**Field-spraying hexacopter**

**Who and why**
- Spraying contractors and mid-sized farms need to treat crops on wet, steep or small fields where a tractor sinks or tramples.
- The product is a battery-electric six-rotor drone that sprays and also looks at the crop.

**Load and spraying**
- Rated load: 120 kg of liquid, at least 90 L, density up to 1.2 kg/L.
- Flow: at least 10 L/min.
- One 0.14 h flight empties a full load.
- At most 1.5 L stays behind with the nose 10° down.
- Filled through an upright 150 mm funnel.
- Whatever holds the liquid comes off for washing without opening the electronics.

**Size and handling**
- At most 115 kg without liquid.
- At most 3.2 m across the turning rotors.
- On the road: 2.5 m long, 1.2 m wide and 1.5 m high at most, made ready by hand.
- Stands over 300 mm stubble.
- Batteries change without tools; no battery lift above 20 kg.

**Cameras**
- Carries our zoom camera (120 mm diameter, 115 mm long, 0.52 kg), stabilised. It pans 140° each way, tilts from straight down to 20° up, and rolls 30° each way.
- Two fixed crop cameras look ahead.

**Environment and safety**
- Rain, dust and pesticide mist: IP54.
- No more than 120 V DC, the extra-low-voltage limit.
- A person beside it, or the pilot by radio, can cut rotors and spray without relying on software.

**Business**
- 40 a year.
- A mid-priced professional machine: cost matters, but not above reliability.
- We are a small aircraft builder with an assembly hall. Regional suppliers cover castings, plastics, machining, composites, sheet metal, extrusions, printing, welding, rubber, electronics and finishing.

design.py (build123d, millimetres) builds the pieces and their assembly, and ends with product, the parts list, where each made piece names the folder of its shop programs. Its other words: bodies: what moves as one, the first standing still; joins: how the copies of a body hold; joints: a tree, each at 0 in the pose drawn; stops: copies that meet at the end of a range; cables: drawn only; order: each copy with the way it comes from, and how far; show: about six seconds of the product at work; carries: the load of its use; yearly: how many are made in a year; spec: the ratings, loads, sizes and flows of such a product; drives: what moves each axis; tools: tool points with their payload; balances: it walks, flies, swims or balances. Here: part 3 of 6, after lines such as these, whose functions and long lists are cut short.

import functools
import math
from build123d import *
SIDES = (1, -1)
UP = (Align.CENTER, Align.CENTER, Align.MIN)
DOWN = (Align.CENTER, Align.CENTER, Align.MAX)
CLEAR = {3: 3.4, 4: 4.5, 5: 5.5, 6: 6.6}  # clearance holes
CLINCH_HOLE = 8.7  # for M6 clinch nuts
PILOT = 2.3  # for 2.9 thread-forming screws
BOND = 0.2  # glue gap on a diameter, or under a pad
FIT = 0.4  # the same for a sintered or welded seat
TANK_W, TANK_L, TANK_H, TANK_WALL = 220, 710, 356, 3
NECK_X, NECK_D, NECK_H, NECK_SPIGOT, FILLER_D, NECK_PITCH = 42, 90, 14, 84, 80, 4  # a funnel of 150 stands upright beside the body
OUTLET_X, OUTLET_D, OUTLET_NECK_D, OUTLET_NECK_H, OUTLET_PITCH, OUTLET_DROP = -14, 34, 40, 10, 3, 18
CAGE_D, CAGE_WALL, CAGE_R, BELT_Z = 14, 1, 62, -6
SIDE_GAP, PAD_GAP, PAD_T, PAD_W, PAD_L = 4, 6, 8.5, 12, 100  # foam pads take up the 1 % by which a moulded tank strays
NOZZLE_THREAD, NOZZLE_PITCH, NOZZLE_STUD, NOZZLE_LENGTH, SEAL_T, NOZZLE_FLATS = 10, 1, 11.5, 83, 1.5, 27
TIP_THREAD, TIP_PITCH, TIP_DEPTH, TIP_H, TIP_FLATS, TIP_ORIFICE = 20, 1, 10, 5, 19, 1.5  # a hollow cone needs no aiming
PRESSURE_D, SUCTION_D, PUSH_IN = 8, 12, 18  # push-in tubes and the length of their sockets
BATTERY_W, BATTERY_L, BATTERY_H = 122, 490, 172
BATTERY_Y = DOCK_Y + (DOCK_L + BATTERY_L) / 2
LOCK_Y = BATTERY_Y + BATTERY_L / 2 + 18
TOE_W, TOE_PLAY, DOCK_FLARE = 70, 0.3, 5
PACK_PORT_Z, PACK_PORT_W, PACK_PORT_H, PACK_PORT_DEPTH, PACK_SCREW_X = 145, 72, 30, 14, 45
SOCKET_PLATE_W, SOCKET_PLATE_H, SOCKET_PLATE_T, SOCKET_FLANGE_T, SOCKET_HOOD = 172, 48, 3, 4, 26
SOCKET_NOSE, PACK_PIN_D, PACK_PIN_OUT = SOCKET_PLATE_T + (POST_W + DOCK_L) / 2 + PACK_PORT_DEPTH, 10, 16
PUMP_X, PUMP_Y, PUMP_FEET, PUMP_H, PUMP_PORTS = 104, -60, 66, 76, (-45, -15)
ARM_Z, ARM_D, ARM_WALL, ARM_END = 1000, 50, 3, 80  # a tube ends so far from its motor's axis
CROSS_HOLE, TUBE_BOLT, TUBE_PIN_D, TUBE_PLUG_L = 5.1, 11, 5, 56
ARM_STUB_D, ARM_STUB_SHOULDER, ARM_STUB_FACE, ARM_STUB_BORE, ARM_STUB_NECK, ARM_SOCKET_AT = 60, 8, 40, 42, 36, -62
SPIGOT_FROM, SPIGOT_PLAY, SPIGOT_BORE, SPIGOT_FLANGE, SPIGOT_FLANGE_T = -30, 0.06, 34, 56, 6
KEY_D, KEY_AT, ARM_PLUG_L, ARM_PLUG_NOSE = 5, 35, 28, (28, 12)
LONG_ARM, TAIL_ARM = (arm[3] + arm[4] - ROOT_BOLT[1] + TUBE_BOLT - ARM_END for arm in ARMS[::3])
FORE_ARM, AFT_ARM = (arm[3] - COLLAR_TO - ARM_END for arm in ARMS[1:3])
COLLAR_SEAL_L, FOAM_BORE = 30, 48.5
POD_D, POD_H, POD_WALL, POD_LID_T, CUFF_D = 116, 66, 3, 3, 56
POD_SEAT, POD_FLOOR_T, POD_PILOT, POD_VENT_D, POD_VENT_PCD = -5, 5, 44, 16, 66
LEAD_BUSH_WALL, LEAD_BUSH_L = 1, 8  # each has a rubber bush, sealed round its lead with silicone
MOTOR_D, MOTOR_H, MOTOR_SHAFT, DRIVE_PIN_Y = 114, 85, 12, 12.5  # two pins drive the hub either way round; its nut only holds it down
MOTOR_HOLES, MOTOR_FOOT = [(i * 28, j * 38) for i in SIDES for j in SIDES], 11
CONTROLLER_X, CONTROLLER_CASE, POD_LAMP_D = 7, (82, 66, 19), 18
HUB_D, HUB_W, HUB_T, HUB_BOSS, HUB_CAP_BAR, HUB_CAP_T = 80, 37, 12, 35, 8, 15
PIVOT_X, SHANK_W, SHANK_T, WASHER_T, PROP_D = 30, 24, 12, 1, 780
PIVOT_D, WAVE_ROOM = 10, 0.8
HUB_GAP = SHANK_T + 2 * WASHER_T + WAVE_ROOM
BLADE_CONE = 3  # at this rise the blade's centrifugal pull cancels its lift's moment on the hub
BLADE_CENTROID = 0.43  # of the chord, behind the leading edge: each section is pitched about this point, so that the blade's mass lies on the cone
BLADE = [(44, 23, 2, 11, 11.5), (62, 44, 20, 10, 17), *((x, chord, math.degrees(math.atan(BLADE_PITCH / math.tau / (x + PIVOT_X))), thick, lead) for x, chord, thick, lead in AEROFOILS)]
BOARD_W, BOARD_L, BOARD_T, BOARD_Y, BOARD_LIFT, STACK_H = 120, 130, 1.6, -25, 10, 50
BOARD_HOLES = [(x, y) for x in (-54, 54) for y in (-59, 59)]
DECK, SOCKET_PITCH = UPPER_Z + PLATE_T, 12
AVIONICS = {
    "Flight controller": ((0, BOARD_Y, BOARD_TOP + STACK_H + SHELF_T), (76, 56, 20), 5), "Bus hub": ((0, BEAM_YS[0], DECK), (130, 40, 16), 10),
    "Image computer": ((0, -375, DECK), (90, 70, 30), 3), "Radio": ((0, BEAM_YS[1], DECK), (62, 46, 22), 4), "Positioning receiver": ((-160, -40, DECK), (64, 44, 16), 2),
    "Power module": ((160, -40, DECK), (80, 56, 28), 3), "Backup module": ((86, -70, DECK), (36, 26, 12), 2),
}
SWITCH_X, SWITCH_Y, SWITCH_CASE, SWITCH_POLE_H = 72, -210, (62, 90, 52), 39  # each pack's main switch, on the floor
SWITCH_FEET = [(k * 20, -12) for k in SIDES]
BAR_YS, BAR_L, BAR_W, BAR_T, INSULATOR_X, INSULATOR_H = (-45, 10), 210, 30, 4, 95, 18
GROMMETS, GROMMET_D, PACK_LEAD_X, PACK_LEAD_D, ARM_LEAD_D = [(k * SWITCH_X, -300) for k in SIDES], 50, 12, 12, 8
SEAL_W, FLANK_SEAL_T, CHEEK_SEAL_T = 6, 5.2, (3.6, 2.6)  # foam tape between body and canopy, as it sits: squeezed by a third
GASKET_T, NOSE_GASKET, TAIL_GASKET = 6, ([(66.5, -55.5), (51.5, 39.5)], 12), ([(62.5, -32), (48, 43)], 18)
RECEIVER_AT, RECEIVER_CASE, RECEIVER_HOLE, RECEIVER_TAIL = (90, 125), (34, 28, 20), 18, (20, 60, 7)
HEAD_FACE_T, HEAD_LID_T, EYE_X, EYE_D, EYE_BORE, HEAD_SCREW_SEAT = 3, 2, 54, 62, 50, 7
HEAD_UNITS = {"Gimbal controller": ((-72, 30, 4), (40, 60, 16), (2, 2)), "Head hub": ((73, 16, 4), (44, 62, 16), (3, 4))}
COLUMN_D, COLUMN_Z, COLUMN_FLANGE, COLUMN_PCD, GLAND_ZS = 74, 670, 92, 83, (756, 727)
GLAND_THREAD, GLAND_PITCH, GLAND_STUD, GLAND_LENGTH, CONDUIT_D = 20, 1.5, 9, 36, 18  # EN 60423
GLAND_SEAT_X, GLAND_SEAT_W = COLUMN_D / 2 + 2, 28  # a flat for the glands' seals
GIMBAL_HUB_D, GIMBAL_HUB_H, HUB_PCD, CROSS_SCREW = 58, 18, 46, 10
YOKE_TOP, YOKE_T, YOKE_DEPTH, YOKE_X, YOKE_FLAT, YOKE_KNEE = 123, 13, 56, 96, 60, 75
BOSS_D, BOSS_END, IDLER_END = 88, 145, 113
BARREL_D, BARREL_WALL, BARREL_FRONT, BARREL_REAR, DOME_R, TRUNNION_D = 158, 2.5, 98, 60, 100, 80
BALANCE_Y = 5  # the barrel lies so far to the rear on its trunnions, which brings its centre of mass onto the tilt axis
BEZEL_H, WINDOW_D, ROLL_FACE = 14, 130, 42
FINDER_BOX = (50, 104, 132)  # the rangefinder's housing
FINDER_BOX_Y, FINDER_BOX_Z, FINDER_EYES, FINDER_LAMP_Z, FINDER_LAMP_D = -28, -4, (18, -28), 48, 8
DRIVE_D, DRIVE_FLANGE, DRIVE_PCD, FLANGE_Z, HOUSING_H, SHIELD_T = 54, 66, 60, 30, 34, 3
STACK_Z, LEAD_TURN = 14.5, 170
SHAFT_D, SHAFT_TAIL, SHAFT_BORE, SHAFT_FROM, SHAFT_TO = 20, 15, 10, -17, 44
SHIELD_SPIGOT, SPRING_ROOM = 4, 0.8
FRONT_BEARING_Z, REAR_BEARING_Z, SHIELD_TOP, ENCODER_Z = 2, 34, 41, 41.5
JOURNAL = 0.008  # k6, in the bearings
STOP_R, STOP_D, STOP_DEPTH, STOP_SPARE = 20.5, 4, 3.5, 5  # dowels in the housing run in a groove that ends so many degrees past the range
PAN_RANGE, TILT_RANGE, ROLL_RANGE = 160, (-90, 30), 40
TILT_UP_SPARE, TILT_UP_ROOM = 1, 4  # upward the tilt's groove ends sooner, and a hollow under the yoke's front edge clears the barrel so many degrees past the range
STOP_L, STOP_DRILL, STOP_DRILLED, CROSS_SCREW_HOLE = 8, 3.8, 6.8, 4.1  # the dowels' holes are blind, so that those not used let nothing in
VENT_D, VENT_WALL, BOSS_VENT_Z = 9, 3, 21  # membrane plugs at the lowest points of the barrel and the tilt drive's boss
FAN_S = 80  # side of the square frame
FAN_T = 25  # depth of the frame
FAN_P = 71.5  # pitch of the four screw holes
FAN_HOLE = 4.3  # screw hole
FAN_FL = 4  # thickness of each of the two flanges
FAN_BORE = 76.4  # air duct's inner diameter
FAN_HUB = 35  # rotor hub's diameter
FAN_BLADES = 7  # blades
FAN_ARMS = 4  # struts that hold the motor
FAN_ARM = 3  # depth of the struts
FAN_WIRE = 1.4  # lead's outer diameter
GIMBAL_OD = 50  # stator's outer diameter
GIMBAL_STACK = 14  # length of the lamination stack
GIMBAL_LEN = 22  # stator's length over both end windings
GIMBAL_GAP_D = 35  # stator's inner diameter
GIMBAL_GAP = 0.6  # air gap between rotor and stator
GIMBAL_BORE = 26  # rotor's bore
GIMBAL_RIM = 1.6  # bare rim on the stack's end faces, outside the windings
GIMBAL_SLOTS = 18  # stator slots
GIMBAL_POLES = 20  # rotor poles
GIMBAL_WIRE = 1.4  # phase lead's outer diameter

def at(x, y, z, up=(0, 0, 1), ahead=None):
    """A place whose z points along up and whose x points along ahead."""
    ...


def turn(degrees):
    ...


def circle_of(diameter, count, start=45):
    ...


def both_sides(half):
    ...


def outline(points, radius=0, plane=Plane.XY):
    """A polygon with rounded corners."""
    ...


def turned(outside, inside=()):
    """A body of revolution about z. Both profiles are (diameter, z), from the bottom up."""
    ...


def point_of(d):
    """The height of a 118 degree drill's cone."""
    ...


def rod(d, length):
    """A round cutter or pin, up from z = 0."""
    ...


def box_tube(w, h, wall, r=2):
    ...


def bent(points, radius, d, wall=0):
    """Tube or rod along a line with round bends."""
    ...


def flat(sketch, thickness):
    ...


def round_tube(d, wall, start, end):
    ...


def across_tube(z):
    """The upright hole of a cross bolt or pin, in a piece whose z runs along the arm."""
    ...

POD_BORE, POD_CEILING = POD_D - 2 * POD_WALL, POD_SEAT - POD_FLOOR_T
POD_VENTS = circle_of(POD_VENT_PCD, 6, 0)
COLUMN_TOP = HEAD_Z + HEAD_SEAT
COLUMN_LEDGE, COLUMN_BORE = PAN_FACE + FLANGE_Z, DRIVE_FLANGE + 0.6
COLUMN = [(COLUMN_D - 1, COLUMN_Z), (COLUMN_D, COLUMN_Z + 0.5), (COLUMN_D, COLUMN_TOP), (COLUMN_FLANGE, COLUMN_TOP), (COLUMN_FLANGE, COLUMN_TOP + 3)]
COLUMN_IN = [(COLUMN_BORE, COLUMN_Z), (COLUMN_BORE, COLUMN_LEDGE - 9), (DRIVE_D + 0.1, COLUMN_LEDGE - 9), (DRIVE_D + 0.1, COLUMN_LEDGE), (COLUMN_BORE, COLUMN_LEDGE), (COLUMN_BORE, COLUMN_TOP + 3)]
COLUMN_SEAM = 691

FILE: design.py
def make_column():
    with BuildPart() as column:
        add(turned(COLUMN, COLUMN_IN))
        add(round_tube(COLUMN_D + 2, 1.8, COLUMN_SEAM, COLUMN_SEAM + 2), mode=Mode.SUBTRACT)
        with Locations(*[(x, y, COLUMN_TOP) for x, y in circle_of(COLUMN_PCD, 4)]):
            Cylinder(CLEAR[3] / 2, 3, align=UP, mode=Mode.SUBTRACT)
        with Locations(*[(x, y, COLUMN_LEDGE) for x, y in circle_of(DRIVE_PCD, 4)]):
            Cylinder(3 / 2, 9, align=DOWN, mode=Mode.SUBTRACT)
        add([at(-COLUMN_D, 0, z, (1, 0, 0)) * rod(GLAND_THREAD, 2 * COLUMN_D) for z in GLAND_ZS], mode=Mode.SUBTRACT)
    return column.part


def make_gland_seat():
    with BuildPart() as seat:
        with BuildSketch(Plane.YZ):
            with Locations((0, sum(GLAND_ZS) / 2)):
                SlotCenterToCenter(GLAND_ZS[0] - GLAND_ZS[1], GLAND_SEAT_W, rotation=90)
            with Locations(*[(0, z) for z in GLAND_ZS]):
                Circle((GLAND_THREAD + FIT) / 2, mode=Mode.SUBTRACT)
        extrude(amount=GLAND_SEAT_X)
        add(rod(COLUMN_D, COLUMN_TOP), mode=Mode.SUBTRACT)
    return seat.part


FRONT_BEARING, REAR_BEARING = (20, 32, 7), (15, 24, 5)  # 6804 and 6802
STATOR_SEAT, FRONT_SEAT, REAR_SEAT = GIMBAL_OD + 0.05, FRONT_BEARING[1] + 0.025, REAR_BEARING[1] + 0.02  # G7: the front ring is bonded, the rear one slides before a spring
HOUSING = [(DRIVE_D - 1, 0), (DRIVE_D, 0.5), (DRIVE_D, FLANGE_Z), (DRIVE_FLANGE, FLANGE_Z), (DRIVE_FLANGE, HOUSING_H)]
HOUSING_IN = [(29, 0), (29, FRONT_BEARING_Z), (FRONT_SEAT, FRONT_BEARING_Z), (FRONT_SEAT, 8.5), (33, 9), (48.4, 9), (48.4, STACK_Z), (STATOR_SEAT, STACK_Z), (STATOR_SEAT, HOUSING_H - 0.4), (STATOR_SEAT + 0.8, HOUSING_H)]
SHIELD_FROM, SHIELD_RING, SPRING_SEAT = HOUSING_H - SHIELD_SPIGOT, GIMBAL_OD - 2.4, REAR_BEARING_Z + REAR_BEARING[2] + SPRING_ROOM
SHIELD = [(GIMBAL_OD - 0.6, SHIELD_FROM), (GIMBAL_OD + 0.02, SHIELD_FROM + 0.3), (GIMBAL_OD + 0.02, HOUSING_H), (DRIVE_FLANGE, HOUSING_H), (DRIVE_FLANGE, HOUSING_H + SHIELD_T), (30, HOUSING_H + SHIELD_T), (30, SHIELD_TOP)]
SHIELD_IN = [(SHIELD_RING, SHIELD_FROM), (SHIELD_RING, HOUSING_H - 0.5), (25, HOUSING_H - 0.5), (REAR_SEAT, HOUSING_H), (REAR_SEAT, SPRING_SEAT), (21.5, SPRING_SEAT), (21.5, SHIELD_TOP)]
MOTOR_LEADS = [circle_of((GIMBAL_OD + GIMBAL_GAP_D) / 2 - GIMBAL_RIM + 1.3, GIMBAL_SLOTS, 0)[k] for k in (-1, 0, 1)]
ROTOR_Z = STACK_Z - 2
SHAFT = [(SHAFT_D - 1, SHAFT_FROM), (SHAFT_D + JOURNAL, SHAFT_FROM + 0.5), (SHAFT_D + JOURNAL, 9), (23, 9), (23, 10.5), (28, 10.5), (28, ROTOR_Z), (GIMBAL_BORE - 0.04, ROTOR_Z), (GIMBAL_BORE - 0.04, 30),
         (GIMBAL_BORE - 1, 30.5), (17.5, 30.5), (17.5, REAR_BEARING_Z), (SHAFT_TAIL + JOURNAL, REAR_BEARING_Z), (SHAFT_TAIL + JOURNAL, SHAFT_TO - 0.5), (SHAFT_TAIL - 1, SHAFT_TO)]
# Pan and tilt have one stop pin, opposite the cross screw; roll has the other two, which shorten the hub's groove to its range.
STOP_PINS, STOP_HOLE = [circle_of(2 * STOP_R, 1, 270 + k * (PAN_RANGE - ROLL_RANGE))[0] for k in (0, *SIDES)], STOP_D - 0.03
HUB_GROOVE = (270 - PAN_RANGE - STOP_SPARE, 2 * (PAN_RANGE + STOP_SPARE))
TILT_GROOVE = (270 + TILT_RANGE[0] - STOP_SPARE, TILT_RANGE[1] - TILT_RANGE[0] + STOP_SPARE + TILT_UP_SPARE)


def stop_groove(start, sweep):
    """In the face that turns 1 under a drive's housing."""
    with BuildPart() as groove:
        with BuildSketch(Plane.XY.offset(-1)):
            SlotArc(Edge.make_circle(STOP_R, start_angle=start, end_angle=start + sweep), STOP_D + 1)
        extrude(amount=STOP_DEPTH, dir=(0, 0, -1))
    return groove.part


def make_drive_housing():
    with BuildPart() as housing:
        add(turned(HOUSING, HOUSING_IN))
        with Locations(*[(x, y, FLANGE_Z) for x, y in circle_of(DRIVE_PCD, 4)]):
            Cylinder(CLEAR[3] / 2, 10, align=UP, mode=Mode.SUBTRACT)
        cone = STOP_DRILLED - point_of(STOP_DRILL)
        add([Pos(x, y) * turned([(STOP_HOLE, 0), (STOP_HOLE, cone - 0.5), (STOP_DRILL, cone - 0.5), (STOP_DRILL, cone), (0.01, STOP_DRILLED)]) for x, y in STOP_PINS], mode=Mode.SUBTRACT)
    return housing.part


def make_end_shield():
    with BuildPart() as shield:
        add(turned(SHIELD, SHIELD_IN))
        with Locations(*circle_of(DRIVE_PCD, 4)):
            Cylinder(CLEAR[3] / 2, SHIELD_TOP, align=UP, mode=Mode.SUBTRACT)
        with Locations(*MOTOR_LEADS):
            Cylinder(3 / 2, SHIELD_TOP, align=UP, mode=Mode.SUBTRACT)
    return shield.part


def cross_drilled(profile):
    """A hollow shaft, tapped M4 on +y for the screw that holds and drives its hub."""
    with BuildPart() as shaft:
        add(turned(profile, [(SHAFT_BORE, profile[0][1]), (SHAFT_BORE, profile[-1][1])]))
        add(at(0, 0, -CROSS_SCREW, (0, 1, 0)) * rod(4, SHAFT_D), mode=Mode.SUBTRACT)
    return shaft.part


def make_drive_shaft():
    return cross_drilled(SHAFT)


IDLER = [*SHAFT[:3], (23, 9), (23, 11.5), (22, 12)]


def make_idler_pin():
    return cross_drilled(IDLER)


CUP_D, CUP_FLANGE, CUP_SEAT = 37, 41, 10
CUP = [(CUP_D - 1, 0), (CUP_D, 0.5), (CUP_D, CUP_SEAT), (CUP_FLANGE, CUP_SEAT), (CUP_FLANGE, CUP_SEAT + 2)]
CUP_IN = [*HOUSING_IN[:5], (33, CUP_SEAT + 2)]


def make_idler_cup():
    """Gives the idler bearing a turned seat in the sintered yoke."""
    return turned(CUP, CUP_IN)


SCREW_SEAT = 16  # the cross screw's head, from the shaft's axis
GIMBAL_HUB = [(GIMBAL_HUB_D - 1, -1 - GIMBAL_HUB_H), (GIMBAL_HUB_D, -0.5 - GIMBAL_HUB_H), (GIMBAL_HUB_D, -1.5), (GIMBAL_HUB_D - 1, -1), (23, -1), (23, FRONT_BEARING_Z)]
GIMBAL_HUB_IN = [(SHAFT_D + 0.04, -1 - GIMBAL_HUB_H), (SHAFT_D + 0.04, FRONT_BEARING_Z - 0.4), (SHAFT_D + 0.8, FRONT_BEARING_Z)]
HUB_SCREW_SEAT = -13


def cross_screw_hole(d=CLEAR[4]):
    return at(0, 0, -CROSS_SCREW, (0, 1, 0)) * turned([(d, 0), (d, SCREW_SEAT), (8, SCREW_SEAT), (8, BARREL_D / 2)])


def make_gimbal_hub():
    """Its nose keeps the bearing's inner ring at the shaft's shoulder."""
    with BuildPart() as hub:
        add(turned(GIMBAL_HUB, GIMBAL_HUB_IN))
        with Locations(*[(x, y, -1) for x, y in circle_of(HUB_PCD, 4)]):
            CounterBoreHole(CLEAR[3] / 2, 3.25, -1 - HUB_SCREW_SEAT)
        add([cross_screw_hole(), stop_groove(*HUB_GROOVE)], mode=Mode.SUBTRACT)
    return hub.part


TRUNNION_BUSH_D, TRUNNION_BUSH_FROM = 34, SHAFT_FROM - 1
TRUNNION_BUSH = [(TRUNNION_BUSH_D - 1, TRUNNION_BUSH_FROM), (TRUNNION_BUSH_D, TRUNNION_BUSH_FROM + 0.5), (TRUNNION_BUSH_D, -1)]
TRUNNION_BUSH_IN = [(SHAFT_D + 0.04, TRUNNION_BUSH_FROM), (SHAFT_D + 0.04, -1.4), (SHAFT_D + 0.8, -1)]


def make_trunnion_bush():
    """Bonded into the barrel, so that the cross screw clamps the shaft on metal."""
    with BuildPart() as bush:
        add(turned(TRUNNION_BUSH, TRUNNION_BUSH_IN))
        add(cross_screw_hole(CROSS_SCREW_HOLE), mode=Mode.SUBTRACT)
    return bush.part


def on_tilt_axis(side, x=YOKE_X):
    """A drive's own frame on the tilt axis, with the cross screw underneath."""
    return at(side * x, 0, 0, (side, 0, 0), (0, side, 0)) * turn(180)


def make_yoke():
    """An arch about the tilt axis: the drive goes in the boss on +x, the idler bearing on -x."""
    arch = lambda t: [(YOKE_X + YOKE_T - t, 0), (YOKE_X + YOKE_T - t, YOKE_KNEE - t * 0.4), (YOKE_FLAT - t * 0.4, YOKE_TOP - t)]
    with BuildPart() as yoke:
        extrude(outline(both_sides(arch(0)), plane=Plane.XZ), YOKE_DEPTH / 2, both=True)
        fillet([e for e in yoke.edges().filter_by(Axis.Y) if e.center().Z > 1], 22)
        with BuildPart(mode=Mode.SUBTRACT) as room:
            extrude(outline(both_sides(arch(YOKE_T)), plane=Plane.XZ), YOKE_DEPTH, both=True)
            fillet([e for e in room.edges().filter_by(Axis.Y) if e.center().Z > 1], 22 - YOKE_T)
        for k, end in zip(SIDES, (BOSS_END, IDLER_END)):
            add(on_tilt_axis(k) * turned([(BOSS_D - 3, 0), (BOSS_D, 1.5), (BOSS_D, end - YOKE_X)]))
        add(on_tilt_axis(1) * turned([(DRIVE_D + FIT, 0), (DRIVE_D + FIT, FLANGE_Z), (BOSS_D - 6, FLANGE_Z), (BOSS_D - 6, BOSS_END - YOKE_X)]), mode=Mode.SUBTRACT)
        add(on_tilt_axis(1) * round_tube(BOSS_D - 6, 7, 14, FLANGE_Z), mode=Mode.SUBTRACT)
        add([on_tilt_axis(1) * Pos(x, y, FLANGE_Z - 12) * rod(PILOT, 12) for x, y in circle_of(DRIVE_PCD, 4)], mode=Mode.SUBTRACT)
        add(on_tilt_axis(-1) * turned([(CUP_D + FIT, 0), (CUP_D + FIT, CUP_SEAT), (CUP_FLANGE + 1, CUP_SEAT), (CUP_FLANGE + 1, IDLER_END - YOKE_X)]), mode=Mode.SUBTRACT)
        add([on_tilt_axis(1, BOSS_END) * radial(a, BOSS_D / 2 - 5, CAP_SCREW_Z) * rod(CLEAR[3], 10) for a in CAP_SCREWS], mode=Mode.SUBTRACT)
        add([on_tilt_axis(-1) * Pos(x, y, 5) * rod(PILOT, 12) for x, y in FINDER_SCREWS], mode=Mode.SUBTRACT)
        with Locations(*[(x, y, YOKE_TOP) for x, y in circle_of(HUB_PCD, 4)]):
            Cylinder(PILOT / 2, YOKE_T - 2, align=DOWN, mode=Mode.SUBTRACT)
        add(bent(YOKE_WAY, YOKE_BEND, 8), mode=Mode.SUBTRACT)
        add(on_tilt_axis(1) * radial(90, BOSS_D / 2 - 5, BOSS_VENT_Z) * rod(VENT_D, 10), mode=Mode.SUBTRACT)
        with Locations((0, 0, YOKE_TOP)):
            Box(26, 10, YOKE_T - 2, align=DOWN, mode=Mode.SUBTRACT)
        add(Rot(-TILT_RANGE[1] - TILT_UP_ROOM, 0, 0) * ALONG_LENS * Pos(0, 0, -BARREL_FRONT) * rod(BARREL_D, BARREL_FRONT), mode=Mode.SUBTRACT)
    return yoke.part


FINDER_SCREWS, FINDER_LID_SCREWS = [(12, 24), (12, -24), (-27, 0)], [(FINDER_BOX_Y, k * (FINDER_BOX[2] / 2 - 6) - FINDER_BOX_Z) for k in SIDES]
CAP_SCREWS, CAP_SCREW_Z = (65, 115), -5.5  # underneath
YOKE_MID = YOKE_X + YOKE_T / 2
# the cable way inside both arms turns out well under the bosses' skin
YOKE_BEND, WAY_Z = 10, 36
YOKE_WAY = [(x, 0, z) for x, z in both_sides([(YOKE_MID + 16, WAY_Z), (YOKE_MID, WAY_Z), (YOKE_MID, YOKE_KNEE - 2.6), (YOKE_FLAT - 2.6, YOKE_TOP - YOKE_T / 2)])]
BOSS_CAP = [(BOSS_D - 7 - FIT, -4), (BOSS_D - 6 - FIT, -3.5), (BOSS_D - 6 - FIT, 0), (BOSS_D, 0), (BOSS_D, 2), (BOSS_D - 6, 5)]


def make_boss_cap():
    with BuildPart() as cap:
        add(turned(BOSS_CAP))
        add(turned([(BOSS_D - 10, -4), (BOSS_D - 10, 3)]), mode=Mode.SUBTRACT)
        with BuildPart():
            add(round_tube(BOSS_D - 6 - FIT, 7, -10, 3))
            add(turn(90) * flat(outline([(0, 0), (BOSS_D, -BOSS_D * 0.62), (BOSS_D, BOSS_D * 0.62)], plane=Plane.XY.offset(-10)), 13), mode=Mode.INTERSECT)  # lug for the screws
        add([radial(a, BOSS_D / 2 - 12, CAP_SCREW_Z) * rod(PILOT, 12) for a in CAP_SCREWS], mode=Mode.SUBTRACT)
    return cap.part


def make_finder_case():
    """A tray that is screwed to the idler boss; z runs outward, x to the rear and y down."""
    w, l, h = FINDER_BOX
    with BuildPart() as case:
        with BuildSketch():
            with Locations((FINDER_BOX_Y, -FINDER_BOX_Z)):
                RectangleRounded(l, h, 12)
        extrude(amount=w - 2)
        chamfer(case.edges().group_by(Axis.Z)[0], 1.5)
        with BuildSketch(Plane.XY.offset(3)):
            with Locations((FINDER_BOX_Y, -FINDER_BOX_Z)):
                RectangleRounded(l - 5, h - 5, 9.5)
        extrude(amount=w, mode=Mode.SUBTRACT)
        with Locations(*FINDER_LID_SCREWS):
            with Locations((0, 0, 2)):
                Cylinder(4.2, w - 4, align=UP)
            with Locations((0, 0, w)):
                Cylinder(PILOT / 2, 12, align=DOWN, mode=Mode.SUBTRACT)
        for y, d in ((0, 16), (-WAY_Z, 9)):
            with Locations((0, y)):
                Cylinder(d / 2, 10, mode=Mode.SUBTRACT)
        with Locations(*FINDER_SCREWS):
            Cylinder(CLEAR[3] / 2, 10, mode=Mode.SUBTRACT)
        add([at(FINDER_BOX_Y - l / 2 + 5, -z, w / 2, (-1, 0, 0)) * rod(d + FIT, 10) for z, d in (*((z, 30) for z in FINDER_EYES), (FINDER_LAMP_Z, FINDER_LAMP_D))], mode=Mode.SUBTRACT)
    return case.part


def make_finder_lid():
    w, l, h = FINDER_BOX
    with BuildPart() as lid:
        with BuildSketch(Plane.XY.offset(w - 2)):
            with Locations((FINDER_BOX_Y, -FINDER_BOX_Z)):
                RectangleRounded(l, h, 12)
        extrude(amount=2.5)
        chamfer(lid.edges().group_by(Axis.Z)[-1], 2)
        extrude(Pos(FINDER_BOX_Y, -FINDER_BOX_Z, w - 2) * box_tube(l - 5 - FIT, h - 5 - FIT, 1.6, 9.3), -4)
        with Locations(*[(x, y, w - 2) for x, y in FINDER_LID_SCREWS]):
            Cylinder(5, 4, align=DOWN, mode=Mode.SUBTRACT)
            Cylinder(CLEAR[3] / 2, 10, mode=Mode.SUBTRACT)
    return lid.part


ALONG_LENS = at(0, BALANCE_Y, 0, (0, 1, 0))  # z to the rear
BEZEL_SCREWS, BEZEL_SCREW_Z, DOME_PCD = (-30, 90, 210), 6, 140
BARREL_BORE = BARREL_D - 2 * BARREL_WALL
BULKHEAD_Z = ROLL_FACE + FLANGE_Z


def radial(angle, radius, z):
    return turn(angle) * at(radius, 0, z, (1, 0, 0))


BARREL_VENT = radial(90, BARREL_D / 2, ROLL_FACE - CROSS_SCREW)

def make_barrel():
    """About the tilt axis, with the lens toward -y and the roll drive's seat at the rear."""
    with BuildPart() as barrel:
        add(ALONG_LENS * turned([(BARREL_D, -BARREL_FRONT), (BARREL_D, BARREL_REAR), (DOME_PCD - 16, BARREL_REAR), (74, BULKHEAD_Z)]))
        for k in SIDES:
            add(on_tilt_axis(k) * turned([(TRUNNION_D, -34), (TRUNNION_D, -2), (TRUNNION_D - 2, -1)]))
        add(ALONG_LENS * turned([(BARREL_BORE, -BARREL_FRONT), (BARREL_BORE, BARREL_REAR - 10), (DOME_PCD - 12, BARREL_REAR - 10), (DOME_PCD - 18, BARREL_REAR - 3), (74, BULKHEAD_Z - 3),
                                 (70, BULKHEAD_Z - 11), (DRIVE_D + FIT, BULKHEAD_Z - 11), (DRIVE_D + FIT, BULKHEAD_Z)]), mode=Mode.SUBTRACT)
        for k in SIDES:
            add([on_tilt_axis(k) * tool for tool in (Pos(0, 0, -40) * rod(TRUNNION_BUSH_D + BOND, 50), cross_screw_hole(), round_tube(TRUNNION_D - 6, 13, -40, -16))], mode=Mode.SUBTRACT)
        add(on_tilt_axis(1) * stop_groove(*TILT_GROOVE), mode=Mode.SUBTRACT)
        add(ALONG_LENS * BARREL_VENT * Pos(0, 0, -VENT_WALL) * rod(VENT_D + 6, 1.5))  # the plug's seat
        tools = [Pos(x, y, BULKHEAD_Z - 12) * rod(PILOT, 12) for x, y in circle_of(DRIVE_PCD, 4)]
        tools += [Pos(x, y, BARREL_REAR - 11) * rod(PILOT, 11) for x, y in circle_of(DOME_PCD, 3, 90)]
        tools += [radial(a, BARREL_BORE / 2 - 1, BEZEL_SCREW_Z - BARREL_FRONT) * rod(CLEAR[3], 10) for a in BEZEL_SCREWS]
        tools += [BARREL_VENT * Pos(0, 0, -10) * rod(VENT_D, 20), Pos(-48, 0, 50) * rod(14, 30)]  # the driver's way, plugged afterwards; cable way
        add([ALONG_LENS * tool for tool in tools], mode=Mode.SUBTRACT)
    return barrel.part


DOME_SEAT = BARREL_REAR + 4


def make_barrel_dome():
    with BuildPart() as dome:
        Sphere(DOME_R, arc_size1=0, arc_size2=80, align=None)
        Sphere(DOME_R - BARREL_WALL, arc_size1=0, arc_size2=80, align=None, mode=Mode.SUBTRACT)
        with BuildPart():
            with Locations(*[(x, y, BARREL_REAR) for x, y in circle_of(DOME_PCD + 2, 3, 90)]):
                Cylinder(6.5, 18, align=UP)
            Sphere(DOME_R - 1, mode=Mode.INTERSECT)
        with Locations((0, 0, BARREL_REAR)):
            Cylinder(BARREL_D / 2, DOME_R, align=UP, mode=Mode.INTERSECT)
        with Locations(*circle_of(DOME_PCD, 3, 90)):
            Cylinder(CLEAR[3] / 2, DOME_R, align=UP, mode=Mode.SUBTRACT)
            with Locations((0, 0, DOME_SEAT)):
                Cylinder(3.3, DOME_R, align=UP, mode=Mode.SUBTRACT)
    return dome.part


BEZEL = [(BARREL_D - 3, -BEZEL_H), (BARREL_D, 1.5 - BEZEL_H), (BARREL_D, 0), (BARREL_BORE - 0.6, 0), (BARREL_BORE - 0.6, 9.5), (BARREL_BORE - 1.6, 10)]
BEZEL_IN = [(BARREL_D - 8, -BEZEL_H), (BARREL_D - 12, -12.5), (BARREL_D - 12, -11), (WINDOW_D + 6, -9), (WINDOW_D + 6, -7.5), (WINDOW_D - 4, -5),
            (WINDOW_D - 4, -3), (WINDOW_D + BOND, -3), (WINDOW_D + BOND, -1), (BARREL_BORE - 9, -1), (BARREL_BORE - 9, 10)]


def make_bezel():
    with BuildPart() as bezel:
        add(turned(BEZEL, BEZEL_IN))
        add([radial(a, 60, BEZEL_SCREW_Z) * rod(PILOT, 30) for a in BEZEL_SCREWS], mode=Mode.SUBTRACT)
    return bezel.part


def make_power_board():
    with BuildPart() as board:
        Box(BOARD_W, BOARD_L, BOARD_T, align=UP)
        with Locations(*BOARD_HOLES):
            Cylinder(3.2 / 2, 10, mode=Mode.SUBTRACT)
    return board.part


# ---------------------------------------------------------------- bought parts

def cap_screw(d, length):
    head = {3: 5.5, 4: 7, 5: 8.5, 6: 10}[d]
    return socketed(turned([(0.78 * d, -length), (d, 0.12 * d - length), (d, 0), (head, 0), (head, 0.9 * d), (0.9 * head, d)]), d, {3: 2.5, 4: 3, 5: 4, 6: 5}[d])


def button_screw(d, length):
    head, high = {3: 5.7, 4: 7.6, 5: 9.5, 6: 10.5}[d], 0.55 * d
    return socketed(turned([(0.78 * d, -length), (d, 0.12 * d - length), (d, 0), (head, 0), (head, 0.15 * high), (0.9 * head, 0.4 * high), (0.75 * d + 0.3, high)]), high, {3: 2, 4: 2.5, 5: 3, 6: 4}[d])


def socketed(screw, top, flats):
    with BuildPart() as body:
        add(screw)
        with BuildSketch(Plane.XY.offset(top)):
            RegularPolygon(flats / 2, 6, major_radius=False)
        extrude(amount=-0.55 * flats, mode=Mode.SUBTRACT)
    return body.part


def tapping_screw(d, length):
    return turned([(0.2 * d, -length), (d, 0.8 * d - length), (d, 0), (1.9 * d, 0), (1.9 * d, 0.48 * d), (1.24 * d, 0.83 * d)])


def hexagon(flats, height, z=0):
    with BuildPart() as body:
        with BuildSketch(Plane.XY.offset(z)):
            RegularPolygon(flats / 2, 6, major_radius=False)
        extrude(amount=height)
    return body.part


def fused(*bodies, less=()):
    with BuildPart() as body:
        add(list(bodies))
        if less:
            add(list(less), mode=Mode.SUBTRACT)
    return body.part


def lock_nut(d):
    flats, nut, high = {4: (7, 3.2, 5), 5: (8, 4.7, 6.2), 6: (10, 5.2, 7), 12: (18, 10.8, 14.4)}[d]
    return fused(hexagon(flats, nut), turned([(0.94 * flats, nut), (0.8 * flats, high)]), less=[rod(d, high)])


def clinch_nut():
    return turned([(CLINCH_HOLE, -0.9), (CLINCH_HOLE, 0), (11, 0), (11, 4)], [(6, -0.9), (6, 4)])


def arm_tube(length, inner_hole):
    """From the pod's end inward; y is upright."""
    with BuildPart() as tube:
        add(round_tube(ARM_D, ARM_WALL, 0, length))
        add([across_tube(z) for z in (TUBE_PLUG_L / 2, length - inner_hole)], mode=Mode.SUBTRACT)
    return tube.part


def make_long_arm():
    return arm_tube(LONG_ARM, TUBE_BOLT)


def make_tail_arm():
    return arm_tube(TAIL_ARM, TUBE_BOLT)


def make_fore_arm():
    return arm_tube(FORE_ARM, TUBE_PLUG_L / 2)


def make_aft_arm():
    return arm_tube(AFT_ARM, TUBE_PLUG_L / 2)


def make_arm_plug():
    return turned([(ARM_PLUG_NOSE[0] - 2, -ARM_PLUG_NOSE[1]), (ARM_PLUG_NOSE[0], 1 - ARM_PLUG_NOSE[1]), (ARM_PLUG_NOSE[0], 0), (SPIGOT_BORE - BOND, 0), (SPIGOT_BORE - BOND, ARM_PLUG_L)])


def make_arm_socket():
    top = SPIGOT_FROM - ARM_SOCKET_AT - 1
    return fused(rod(ARM_STUB_BORE - BOND, top), less=[Pos(0, 0, top + 1 - ARM_PLUG_NOSE[1]) * rod(ARM_PLUG_NOSE[0] + 0.1, top)])


def make_lead_bush(hole):
    return round_tube(hole - BOND, LEAD_BUSH_WALL, -LEAD_BUSH_L / 2, LEAD_BUSH_L / 2)


def make_motor_controller():
    """Its lamp looks down through the pod's lid."""
    return fused(Pos(CONTROLLER_X, 0) * cased(*CONTROLLER_CASE, r=14), turned([(POD_LAMP_D - 4, -POD_LID_T - 7), (POD_LAMP_D, -POD_LID_T - 5), (POD_LAMP_D, 0)]))


def make_motor_stator():
    with BuildPart() as stator:
        add(turned([(POD_PILOT - 1, -3), (POD_PILOT - 0.1, -2.5), (POD_PILOT - 0.1, 0), (106, 0), (106, MOTOR_FOOT), (42, MOTOR_FOOT), (42, 70)]))
        with Locations((0, 0, 17)):
            Cylinder(25, 50, align=UP)
            with PolarLocations(36, 24):
                Box(23.6, 5.5, 50, align=UP)
        for places, d in ((MOTOR_HOLES, 5), (POD_VENTS, POD_VENT_D)):
            with Locations(*places):
                Cylinder(d / 2, MOTOR_FOOT, align=UP, mode=Mode.SUBTRACT)
        add(turned([(26, -3), (26, 3), (17.1, 3), (17.1, 70)]), mode=Mode.SUBTRACT)
    return stator.part


MOTOR_TOP = MOTOR_H + HUB_T + HUB_GAP + HUB_CAP_T


def make_motor_rotor():
    """The bell's skirt runs inside the pod; above it stand its slotted jacket and a cone of eight spokes, between which the air leaves."""
    rim = POD_H / 2 - POD_SEAT + 1.5
    with BuildPart() as bell:
        add(turned([(POD_BORE - 3, MOTOR_FOOT + 2), (POD_BORE - 3, rim), (MOTOR_D, rim), (MOTOR_D, 67), (MOTOR_D - 6, 70), (104, 70), (80, 83), (44, 83), (44, MOTOR_H)]))
        add(turned([(97, MOTOR_FOOT + 2), (97, 68), (74, 79)]), mode=Mode.SUBTRACT)
        add(turned([(23, 1), (23, 2.9), (17, 2.9), (17, 70.1), (23, 70.1), (23, MOTOR_H), (MOTOR_SHAFT, MOTOR_H), (MOTOR_SHAFT, MOTOR_TOP + 16)]))
        with Locations((0, 0, rim + 6)):
            with PolarLocations(MOTOR_D / 2, 24):
                Box(6, 8, 6, align=UP, mode=Mode.SUBTRACT)
        with BuildSketch(Plane.XY.offset(68.5)):
            with PolarLocations(0, 8):
                add(outline([(25, -6), (47, -15), (47, 15), (25, 6)], 3))
        extrude(amount=15, mode=Mode.SUBTRACT)
        with Locations(*[(0, k * DRIVE_PIN_Y, MOTOR_H) for k in SIDES]):
            Cylinder(2, 8, align=UP)
    return bell.part


def blade(sense):
    """About its pivot, along +x; sense 1 lifts when it turns anticlockwise."""
    def aerofoil(x, chord, pitch, thick, lead):
        rise = (x - BLADE[0][0]) * math.tan(math.radians(BLADE_CONE)) + BLADE_CENTROID * chord * math.sin(math.radians(pitch))
        plane = Plane((x, sense * lead, rise), x_dir=(0, -sense * math.cos(math.radians(pitch)), -math.sin(math.radians(pitch))), z_dir=(-sense, 0, 0))
        with BuildSketch(plane) as section:
            with BuildLine():
                nose = [(chord, 0.3), (0.65 * chord, 0.42 * thick), (0.25 * chord, 0.52 * thick), (0, 0), (0.25 * chord, -0.46 * thick), (0.65 * chord, -0.28 * thick), (chord, -0.3)]
                Spline(*nose)
                Line(nose[-1], nose[0])
            make_face()
        return section.sketch.face()
    with BuildPart() as body:
        loft([aerofoil(*row) for row in BLADE], ruled=True)
        with BuildSketch():
            Circle(SHANK_W / 2)
            Rectangle(BLADE[0][0] + 2, SHANK_W, align=(Align.MIN, Align.CENTER))
            Circle((PIVOT_D + 0.1) / 2, mode=Mode.SUBTRACT)
        extrude(amount=SHANK_T / 2, both=True)
    return body.part


def cased(w, l, h, sockets=(), r=4):
    """A cased electronics module that stands on z = 0, with sockets in its -y and +y ends."""
    with BuildPart() as case:
        with BuildSketch():
            RectangleRounded(w, l, r)
        extrude(amount=h)
        chamfer(case.edges().group_by(Axis.Z)[-1], 1)
        if sockets:
            with Locations(*[(x, k * l / 2, h / 2) for x in sockets for k in SIDES]):
                Box(9, 8, 6, mode=Mode.SUBTRACT)
    return case.part


def socket_row(count):
    return [(k - (count - 1) / 2) * SOCKET_PITCH for k in range(count)]


def socket_grid(across, along):
    return [(x, y) for y in socket_row(along) for x in socket_row(across)]


def module(name):
    return cased(*AVIONICS[name][1], socket_row(AVIONICS[name][2]))


def lid_sockets(case, spots):
    """A case with sockets in its lid."""
    with BuildPart() as unit:
        add(case)
        with Locations(*[(x, y, case.bounding_box().max.Z) for x, y in spots]):
            Box(9, 6, 8, mode=Mode.SUBTRACT)
    return unit.part


def head_unit(name):
    return lid_sockets(cased(*HEAD_UNITS[name][1]), socket_grid(*HEAD_UNITS[name][2]))


SWITCH_TAPS, SWITCH_TAP_H = (-32, -20, -8), 14  # along its sides: unswitched, switched, enable loop


def make_main_switch():
    w, l, h = SWITCH_CASE
    with BuildPart() as switch:
        add(cased(w, l, h))
        with Locations(*[(k * w / 2, y, SWITCH_TAP_H) for k in SIDES for y in SWITCH_TAPS]):
            Box(8, 9, 6, mode=Mode.SUBTRACT)
        add([at(k * PACK_LEAD_X, j * l / 2, SWITCH_POLE_H, (0, -j, 0)) * rod(PACK_LEAD_D + 1, 4) for k in SIDES for j in SIDES], mode=Mode.SUBTRACT)
        with Locations(*SWITCH_FEET):
            Cylinder(4 / 2, 9, align=UP, mode=Mode.SUBTRACT)
    return switch.part


def make_insulator():
    return fused(hexagon(17, INSULATOR_H), less=[rod(5, 7.5), Pos(0, 0, INSULATOR_H - 7.5) * rod(5, 7.5)])


def make_stop_receiver():
    """Its aerial lies in the flat tail, and its four sockets reach down through the deck."""
    body = [cased(*RECEIVER_CASE), Pos(0, RECEIVER_TAIL[1] / 2) * cased(*RECEIVER_TAIL), Pos(0, 0, -8) * rod(RECEIVER_HOLE - BOND, 8)]
    return fused(*body, less=[Pos(x, y, -8) * rod(4, 4) for x, y in RECEIVER_SOCKETS])


RECEIVER_SOCKETS = [(i * 4, j * 4) for i in SIDES for j in SIDES]  # enable loops, 5 V, CAN and stop button


def make_image_computer():
    with BuildPart() as computer:
        add(module("Image computer"))
        with Locations((0, 0, 30)):
            with GridLocations(8, 0, 9, 1):
                Box(2, 56, 10, align=UP)
    return computer.part


def make_battery():
    with BuildPart() as pack:
        with Locations((0, 0, 4)):
            add(cased(BATTERY_W, BATTERY_L, BATTERY_H - 4, r=10))
        with GridLocations(BATTERY_W - 10, 0, 2, 1):
            Box(10, BATTERY_L - 24, 4, align=UP)
        with Locations((0, -BATTERY_L / 2, 4)):
            Box(TOE_W, 28, 8, align=UP)  # toe
        with Locations((0, LOCK_Y - BATTERY_Y - 6, 0)):
            Box(30, 36, 10, align=UP)  # lug
        with Locations((0, LOCK_Y - BATTERY_Y)):
            Cylinder(CLEAR[6] / 2, 30, mode=Mode.SUBTRACT)
        with Locations((0, BATTERY_L / 2, BATTERY_H - 40)):
            Box(BATTERY_W - 20, 40, 22, align=(Align.CENTER, Align.MIN, Align.CENTER))  # handle
            Box(BATTERY_W - 36, 28, 22, align=(Align.CENTER, Align.MIN, Align.CENTER), mode=Mode.SUBTRACT)
        with BuildSketch(Plane.XZ.offset(BATTERY_L / 2)):
            with Locations((0, PACK_PORT_Z)):
                RectangleRounded(PACK_PORT_W + FIT, PACK_PORT_H + FIT, 4)
        extrude(amount=-PACK_PORT_DEPTH, mode=Mode.SUBTRACT)  # power port
        with BuildSketch(Plane.XZ.offset(BATTERY_L / 2 - PACK_PORT_DEPTH)):
            with Locations(*[(k * PACK_LEAD_X, PACK_PORT_Z) for k in SIDES]):
                Circle(PACK_PIN_D / 2)
        extrude(amount=-PACK_PIN_OUT - 2, mode=Mode.SUBTRACT)  # a sprung sleeve for each pole
    return pack.part


def make_pack_socket():
    """Its flange lies on z = 0; its nose floats, and finds the pack's port by a lead-in."""
    with BuildPart() as socket:
        with BuildSketch():
            RectangleRounded(PACK_PORT_W, PACK_PORT_H, 4)
        extrude(amount=-SOCKET_NOSE)
        chamfer(socket.edges().group_by(Axis.Z)[0], 3)
        add(cased(PACK_PORT_W, PACK_PORT_H, SOCKET_HOOD))
        with BuildSketch():
            RectangleRounded(2 * PACK_SCREW_X + 14, PACK_PORT_H + 6, 4)
            with GridLocations(2 * PACK_SCREW_X, 0, 2, 1):
                Circle(CLEAR[4] / 2, mode=Mode.SUBTRACT)
        extrude(amount=SOCKET_FLANGE_T)
        with GridLocations(2 * PACK_LEAD_X, 0, 2, 1):
            Hole(PACK_PIN_D / 2)
    return socket.part


def make_pack_pin():
    """One pole of the socket: the lead is bolted to its outer end, and the pack's sprung sleeve slides over its tip."""
    tip = -SOCKET_NOSE - PACK_PIN_OUT
    return turned([(PACK_PIN_D - 3, tip), (PACK_PIN_D, tip + 3), (PACK_PIN_D, SOCKET_HOOD)])


def push_in(d):
    """The socket of a push-in fitting for tube d, with its release collar."""
    return turned([(d + 7, 0), (d + 7, PUSH_IN - 4), (d + 3, PUSH_IN - 4), (d + 3, PUSH_IN - 1), (d + 6, PUSH_IN - 1), (d + 6, PUSH_IN)], [(d - 2, 0), (d - 2, 3), (d, 3), (d, PUSH_IN)])


def dowel(d, length):
    return turned([(0.8 * d, 0), (d, 0.1 * d), (d, length - 0.1 * d), (0.8 * d, length)])


def washer(outside, bore, thickness):
    return round_tube(outside, (outside - bore) / 2, 0, thickness)


def curved_washer(outside, bore, sheet, room):
    """As it sits, pressed down from its free height."""
    half = outside / 2 + 0.05
    with BuildPart() as spring:
        with BuildSketch(Plane.XZ):
            with BuildLine():
                for z in (0, sheet):
                    ThreePointArc((-half, room - sheet + z), (0, z), (half, room - sheet + z))
                for k in SIDES:
                    Line((k * half, room - sheet), (k * half, room))
            make_face()
        extrude(amount=half, both=True)
        add(Pos(0, 0, -1) * washer(outside, bore, 3), mode=Mode.INTERSECT)
    return spring.part


def make_wave_washer():
    return curved_washer(19.9, PIVOT_D + 0.5, 0.5, WAVE_ROOM)


def make_bearing_spring():
    """Three waves behind the rear bearing's outer ring; it takes the end play out of both bearings."""
    outside, bore, sheet, waves = 23.5, 19, 0.25, 3
    rise = (SPRING_ROOM - sheet) / 2
    rims = [Edge.make_spline([(x, y, rise + rise * math.cos(waves * math.atan2(y, x))) for x, y in circle_of(d, 12 * waves, 0)], periodic=True) for d in (bore, outside)]
    with BuildPart() as spring:
        extrude(Face.make_surface_from_curves(*rims), amount=sheet, dir=(0, 0, 1))
    return spring.part


def foam_block(corners, length):
    """Die-cut; its hole about z is stretched over the arm."""
    with BuildPart() as block:
        with BuildSketch() as section:
            add(outline([corner[:2] for corner in corners]))
            for x, y, radius in corners:
                if radius:
                    fillet(section.vertices().sort_by_distance((x, y))[0], radius)
            Circle(FOAM_BORE / 2, mode=Mode.SUBTRACT)
        extrude(amount=length / 2, both=True)
    return block.part


def end_gasket(half, radius):
    return foam_block([(x, y, radius * (y > 0)) for x, y in both_sides(half)], GASKET_T)


def foam_tape(length, *thick):
    """Lies on z = 0 and runs along +x; with two thicknesses it is a wedge."""
    with BuildPart() as tape:
        extrude(outline([(0, 0), (length, 0), (length, thick[-1]), (0, thick[0])], plane=Plane.XZ), SEAL_W / 2, both=True)
    return tape.part


def make_cage_pad():
    """Lies along a cage's tube, which is the x axis, and presses on the tank toward -z."""
    with BuildPart() as pad:
        with Locations((0, 0, -4.5)):
            Box(PAD_L, PAD_W, CAGE_D / 2 - 4.5 + PAD_T, align=DOWN)
        add(at(-PAD_L, 0, 0, (1, 0, 0)) * rod(CAGE_D + 0.1, 2 * PAD_L), mode=Mode.SUBTRACT)
    return pad.part


def make_pump():
    with BuildPart() as pump:
        Box(54, 2 * PUMP_FEET + 14, 4, align=UP)
        with Locations((0, -30, 4)):
            add(cased(54, 52, PUMP_H - 4, r=10))
        add(at(0, -5, 29, (0, 1, 0)) * turned([(52, 0), (52, 58), (46, 61)]))
        add(Pos(0, PUMP_PORTS[1], PUMP_H) * push_in(SUCTION_D))
        with Locations(*[(0, y, PUMP_H) for y in PUMP_PORTS[:1]]):
            Cylinder(12 / 2, 10, align=DOWN, mode=Mode.SUBTRACT)
        with GridLocations(0, 2 * PUMP_FEET, 1, 2):
            Cylinder(CLEAR[4] / 2, 10, mode=Mode.SUBTRACT)
    return pump.part


METER_H = 62


def make_flow_meter():
    return fused(Pos(0, 0, -8) * rod(12, 8), hexagon(17, 8), rod(16, METER_H - PUSH_IN), at(0, -13, 26, (0, 1, 0)) * turned([(32, 0), (34, 1), (34, 22), (30, 26)]), Pos(0, 0, METER_H - PUSH_IN) * push_in(PRESSURE_D), less=[Pos(0, 0, -8) * rod(6, 80)])


def make_outlet_neck():
    """Down from the sump's underside, which is z = 0."""
    return turned([(OUTLET_NECK_D, -OUTLET_NECK_H), (OUTLET_NECK_D, 0), (OUTLET_D - FIT, 0), (OUTLET_D - FIT, TANK_WALL)], [(OUTLET_D - 4, -OUTLET_NECK_H), (OUTLET_D - 4, TANK_WALL)])


def make_tank_outlet():
    """Screws off the neck with its flat strainer, which lies below the sump's floor; z = 0 is the neck's end, and the hose leaves toward -x."""
    cup = turned([(20, -OUTLET_DROP - 10), (20, -9), (OUTLET_NECK_D + 6, -4), (OUTLET_NECK_D + 6, OUTLET_NECK_H - 2)])
    room = turned([(12, -OUTLET_DROP - 5), (12, -6), (OUTLET_D - 4, -2), (OUTLET_D - 4, 0), (OUTLET_NECK_D, 0), (OUTLET_NECK_D, OUTLET_NECK_H)])
    elbow = at(0, 0, -OUTLET_DROP, (-1, 0, 0))
    body = fused(cup, elbow * rod(SUCTION_D + 7, 14), elbow * Pos(0, 0, 14) * push_in(SUCTION_D), less=[room, elbow * rod(9, 40)])
    return fused(body, Pos(0, 0, -1) * fused(rod(OUTLET_D - 2, 1), less=[Pos(x, y) * rod(6, 1) for x, y in [(0, 0), *circle_of(19, 6)]]))


def make_filler_neck():
    return turned([(NECK_SPIGOT - 0.4, -TANK_WALL), (NECK_SPIGOT - 0.4, 0), (NECK_D, 0), (NECK_D, NECK_H)], [(FILLER_D, -TANK_WALL), (FILLER_D, NECK_H)])


def make_tank_cap():
    with BuildPart() as cap:
        add(turned([(NECK_D + 8, -11), (NECK_D + 8, 2), (NECK_D + 4, 4), (20, 4), (18, 7)], [(NECK_D, -11), (NECK_D, 0), (3, 0), (3, 7)]))
        with Locations((0, 0, -11)):
            with PolarLocations(NECK_D / 2 + 4, 12):
                Cylinder(2.5, 12, align=UP)
    return cap.part


def make_nozzle_tip():
    body = turned([(16, -TIP_H), (18, 0.5 - TIP_H), (18, -1), (22.5, -1), (22.5, 0), (TIP_THREAD, 0), (TIP_THREAD, TIP_DEPTH - 2), (14, TIP_DEPTH - 2), (14, 26)])
    swirl = turned([(4, -TIP_H), (TIP_ORIFICE, 1 - TIP_H), (TIP_ORIFICE, 2 - TIP_H), (10, 2), (10, 26)])
    return fused(body, hexagon(TIP_FLATS, TIP_H - 1.5, 0.5 - TIP_H), less=[swirl])


def make_boom_inlet():
    return fused(Pos(0, 0, -NOZZLE_STUD) * rod(NOZZLE_THREAD, NOZZLE_STUD), hexagon(15, 6), Pos(0, 0, 6) * push_in(PRESSURE_D), less=[Pos(0, 0, -NOZZLE_STUD) * rod(6, 20)])


def make_fan_frame():
    with BuildPart() as frame:
        with BuildSketch(Plane.XY, Plane.XY.offset(FAN_T - FAN_FL)):
            RectangleRounded(FAN_S, FAN_S, (FAN_S - FAN_P) * 0.42)
        extrude(amount=FAN_FL)
        with Locations((0, 0, FAN_T / 2)):
            Cylinder(FAN_S / 2 - 0.2, FAN_T)
            Cylinder(FAN_BORE / 2, FAN_T, mode=Mode.SUBTRACT)
        with Locations((0, 0, FAN_ARM / 2)):
            Cylinder(FAN_HUB / 2, FAN_ARM)  # motor's base, with the circuit board inside
        reach = (FAN_BORE + 1 - FAN_HUB) / 2 + 1
        for k in range(FAN_ARMS):
            with Locations(Location((0, 0, 0), (0, 0, 360 / FAN_ARMS * k - 90)) * Location((FAN_HUB / 2 - 1 + reach / 2, 0, FAN_ARM / 2))):
                Box(reach, 2 * FAN_WIRE + 1.4, FAN_ARM)
        with Locations(*[(x, y, FAN_T / 2) for x in (-FAN_P / 2, FAN_P / 2) for y in (-FAN_P / 2, FAN_P / 2)]):
            Cylinder(FAN_HOLE / 2, FAN_T, mode=Mode.SUBTRACT)
        with Locations((0, -FAN_HUB / 2 + 1 - FAN_S / 2, FAN_WIRE / 2)):
            Box(2 * FAN_WIRE + 0.1, FAN_S, FAN_WIRE + 0.1, mode=Mode.SUBTRACT)  # the leads' channel, out through the flange
    return frame.part


def make_fan_rotor():
    low, high = FAN_ARM + 0.4, FAN_T - 0.5
    tall, tip = high - low - 0.8, FAN_BORE / 2 - 0.012 * FAN_S - 0.1
    with BuildPart() as blade:
        for r, lean in ((FAN_HUB / 2 - 0.6, 48), (tip + 2, 28)):
            c, s = math.cos(math.radians(lean)), math.sin(math.radians(lean))
            half = tall / s / 2 * 0.94
            with BuildSketch(Plane((r, 0, (low + high) / 2), (0, c, s), (1, 0, 0))):
                with BuildLine():
                    ThreePointArc((-half, 0), (0, half * 0.14 + 0.5 + FAN_S / 150), (half, 0))
                    ThreePointArc((half, 0), (0, half * 0.14), (-half, 0))
                make_face()
        loft()
        with Locations((0, 0, (low + high) / 2)):
            Cylinder(tip, high - low, mode=Mode.INTERSECT)
    with BuildPart() as rotor:
        with Locations((0, 0, (low + high) / 2)):
            Cylinder(FAN_HUB / 2, high - low)
        fillet(rotor.edges().group_by(Axis.Z)[-1], FAN_HUB * 0.04)
        for k in range(FAN_BLADES):
            add(blade.part.rotate(Axis.Z, 360 / FAN_BLADES * k))
    return rotor.part


def make_fan_leads():
    start, end = -FAN_HUB / 2 + 0.9, -FAN_S / 2 - 12  # the first 12 mm of about 300
    with BuildPart() as leads:
        with Locations(*[Location((x, (start + end) / 2, FAN_WIRE / 2), (90, 0, 0)) for x in (-FAN_WIRE / 2, FAN_WIRE / 2)]):
            Cylinder(FAN_WIRE / 2 - 0.02, start - end)
    return leads.part


def make_gimbal_stack():
    with BuildPart() as stack:
        with Locations((0, 0, GIMBAL_STACK / 2)):
            Cylinder(GIMBAL_OD / 2, GIMBAL_STACK)
            Cylinder(GIMBAL_GAP_D / 2, GIMBAL_STACK, mode=Mode.SUBTRACT)
        with Locations((0, 0, GIMBAL_STACK / 2)):
            with PolarLocations(GIMBAL_GAP_D / 2, GIMBAL_SLOTS):
                Box(2.4, 1.2, GIMBAL_STACK, mode=Mode.SUBTRACT)  # slot mouths between the teeth
    return stack.part


def make_gimbal_windings():
    tall = (GIMBAL_LEN - GIMBAL_STACK) / 2
    outer, inner = GIMBAL_OD / 2 - GIMBAL_RIM, GIMBAL_GAP_D / 2 + 1.3
    with BuildPart() as windings:
        for z in (-tall / 2, GIMBAL_STACK + tall / 2):
            with Locations((0, 0, z)):
                Cylinder(outer, tall)
                Cylinder(inner, tall, mode=Mode.SUBTRACT)
        ends = windings.edges().filter_by(GeomType.CIRCLE).group_by(Axis.Z)
        chamfer(ends[0] + ends[-1], tall * 0.3)
        for z in (-tall, GIMBAL_STACK + tall):
            with Locations((0, 0, z)):
                with PolarLocations((outer + inner) / 2, GIMBAL_SLOTS):
                    Box(outer - inner + 2, 0.5 + GIMBAL_OD / 150, tall * 1.5, mode=Mode.SUBTRACT)  # between the coils
    return windings.part


def make_gimbal_rotor():
    outer = GIMBAL_GAP_D / 2 - GIMBAL_GAP
    with BuildPart() as rotor:
        with Locations((0, 0, GIMBAL_STACK / 2)):
            Cylinder(outer, GIMBAL_STACK + 4)  # the magnets stand 2 mm out at each end
            Cylinder(GIMBAL_BORE / 2, GIMBAL_STACK + 4, mode=Mode.SUBTRACT)
            with PolarLocations(outer, GIMBAL_POLES):
                Box((outer - GIMBAL_BORE / 2) * 1.1, 0.5, GIMBAL_STACK + 4, mode=Mode.SUBTRACT)  # between the magnets
    return rotor.part


def make_gimbal_leads():
    top = (GIMBAL_LEN + GIMBAL_STACK) / 2
    mid = (GIMBAL_OD / 2 - GIMBAL_RIM + GIMBAL_GAP_D / 2 + 1.3) / 2
    with BuildPart() as leads:
        for k in (-1, 0, 1):  # three phases; the first 15 mm of about 300
            with Locations(Location((0, 0, 0), (0, 0, 180 + (k + 0.5) * 360 / GIMBAL_SLOTS)) * Location((mid, 0, top + 7.5))):
                Cylinder(GIMBAL_WIRE / 2, 15)
    return leads.part


def bearing_ring(size, outer):
    bore, outside, width = size
    between = {20: 23.8, 15: 17.9}[bore]
    return turned([(outside, 0), (outside, width)], [(between + 0.1, 0), (between + 0.1, width)]) if outer else turned([(between, 0), (between, width)], [(bore, 0), (bore, width)])


def make_encoder_magnet():
    return round_tube(21, (21 - SHAFT_TAIL - 0.04) / 2, ENCODER_Z, SHAFT_TO)


def make_encoder_board():
    """The motor's three leads are soldered into it."""
    board = turned([(30, SHIELD_TOP), (30, SHAFT_TO + 1), (47, SHAFT_TO + 1), (47, SHAFT_TO + 2.6)], [(24, SHIELD_TOP), (24, SHAFT_TO + 1), (12, SHAFT_TO + 1), (12, SHAFT_TO + 2.6)])
    return fused(board, less=[Pos(x, y, SHAFT_TO) * rod(GIMBAL_WIRE + 0.04, 5) for x, y in MOTOR_LEADS])


CAMERA_BACK, CAMERA_FRONT = ROLL_FACE - GIMBAL_HUB_H - 1, -92


def make_camera():
    with BuildPart() as camera:
        add(turned([(120, CAMERA_FRONT), (120, -70), (100, -58), (100, -30), (76, -28), (76, CAMERA_BACK)]))
        add(turned([(112, CAMERA_FRONT), (70, CAMERA_FRONT + 8.6), (74, CAMERA_FRONT + 10), (74, CAMERA_FRONT + 14)]), mode=Mode.SUBTRACT)
        with Locations(*[(x, y, CAMERA_BACK) for x, y in circle_of(HUB_PCD, 4)]):
            Cylinder(3 / 2, 8, align=DOWN, mode=Mode.SUBTRACT)
    return camera.part


def lens(d, rise, edge):
    """Convex toward +z."""
    with BuildPart() as glass:
        with BuildSketch(Plane.XZ):
            with BuildLine():
                Polyline((0, edge + rise), (0, 0), (d / 2, 0), (d / 2, edge))
                RadiusArc((d / 2, edge), (0, edge + rise), -(d * d / 4 + rise * rise) / (2 * rise))
            make_face()
        revolve(axis=Axis.Z)
    return glass.part


def make_eye_camera():
    return fused(Pos(0, 0, -14) * rod(EYE_BORE - 6, 14), Pos(0, 0, -44) * cased(40, 40, 30))
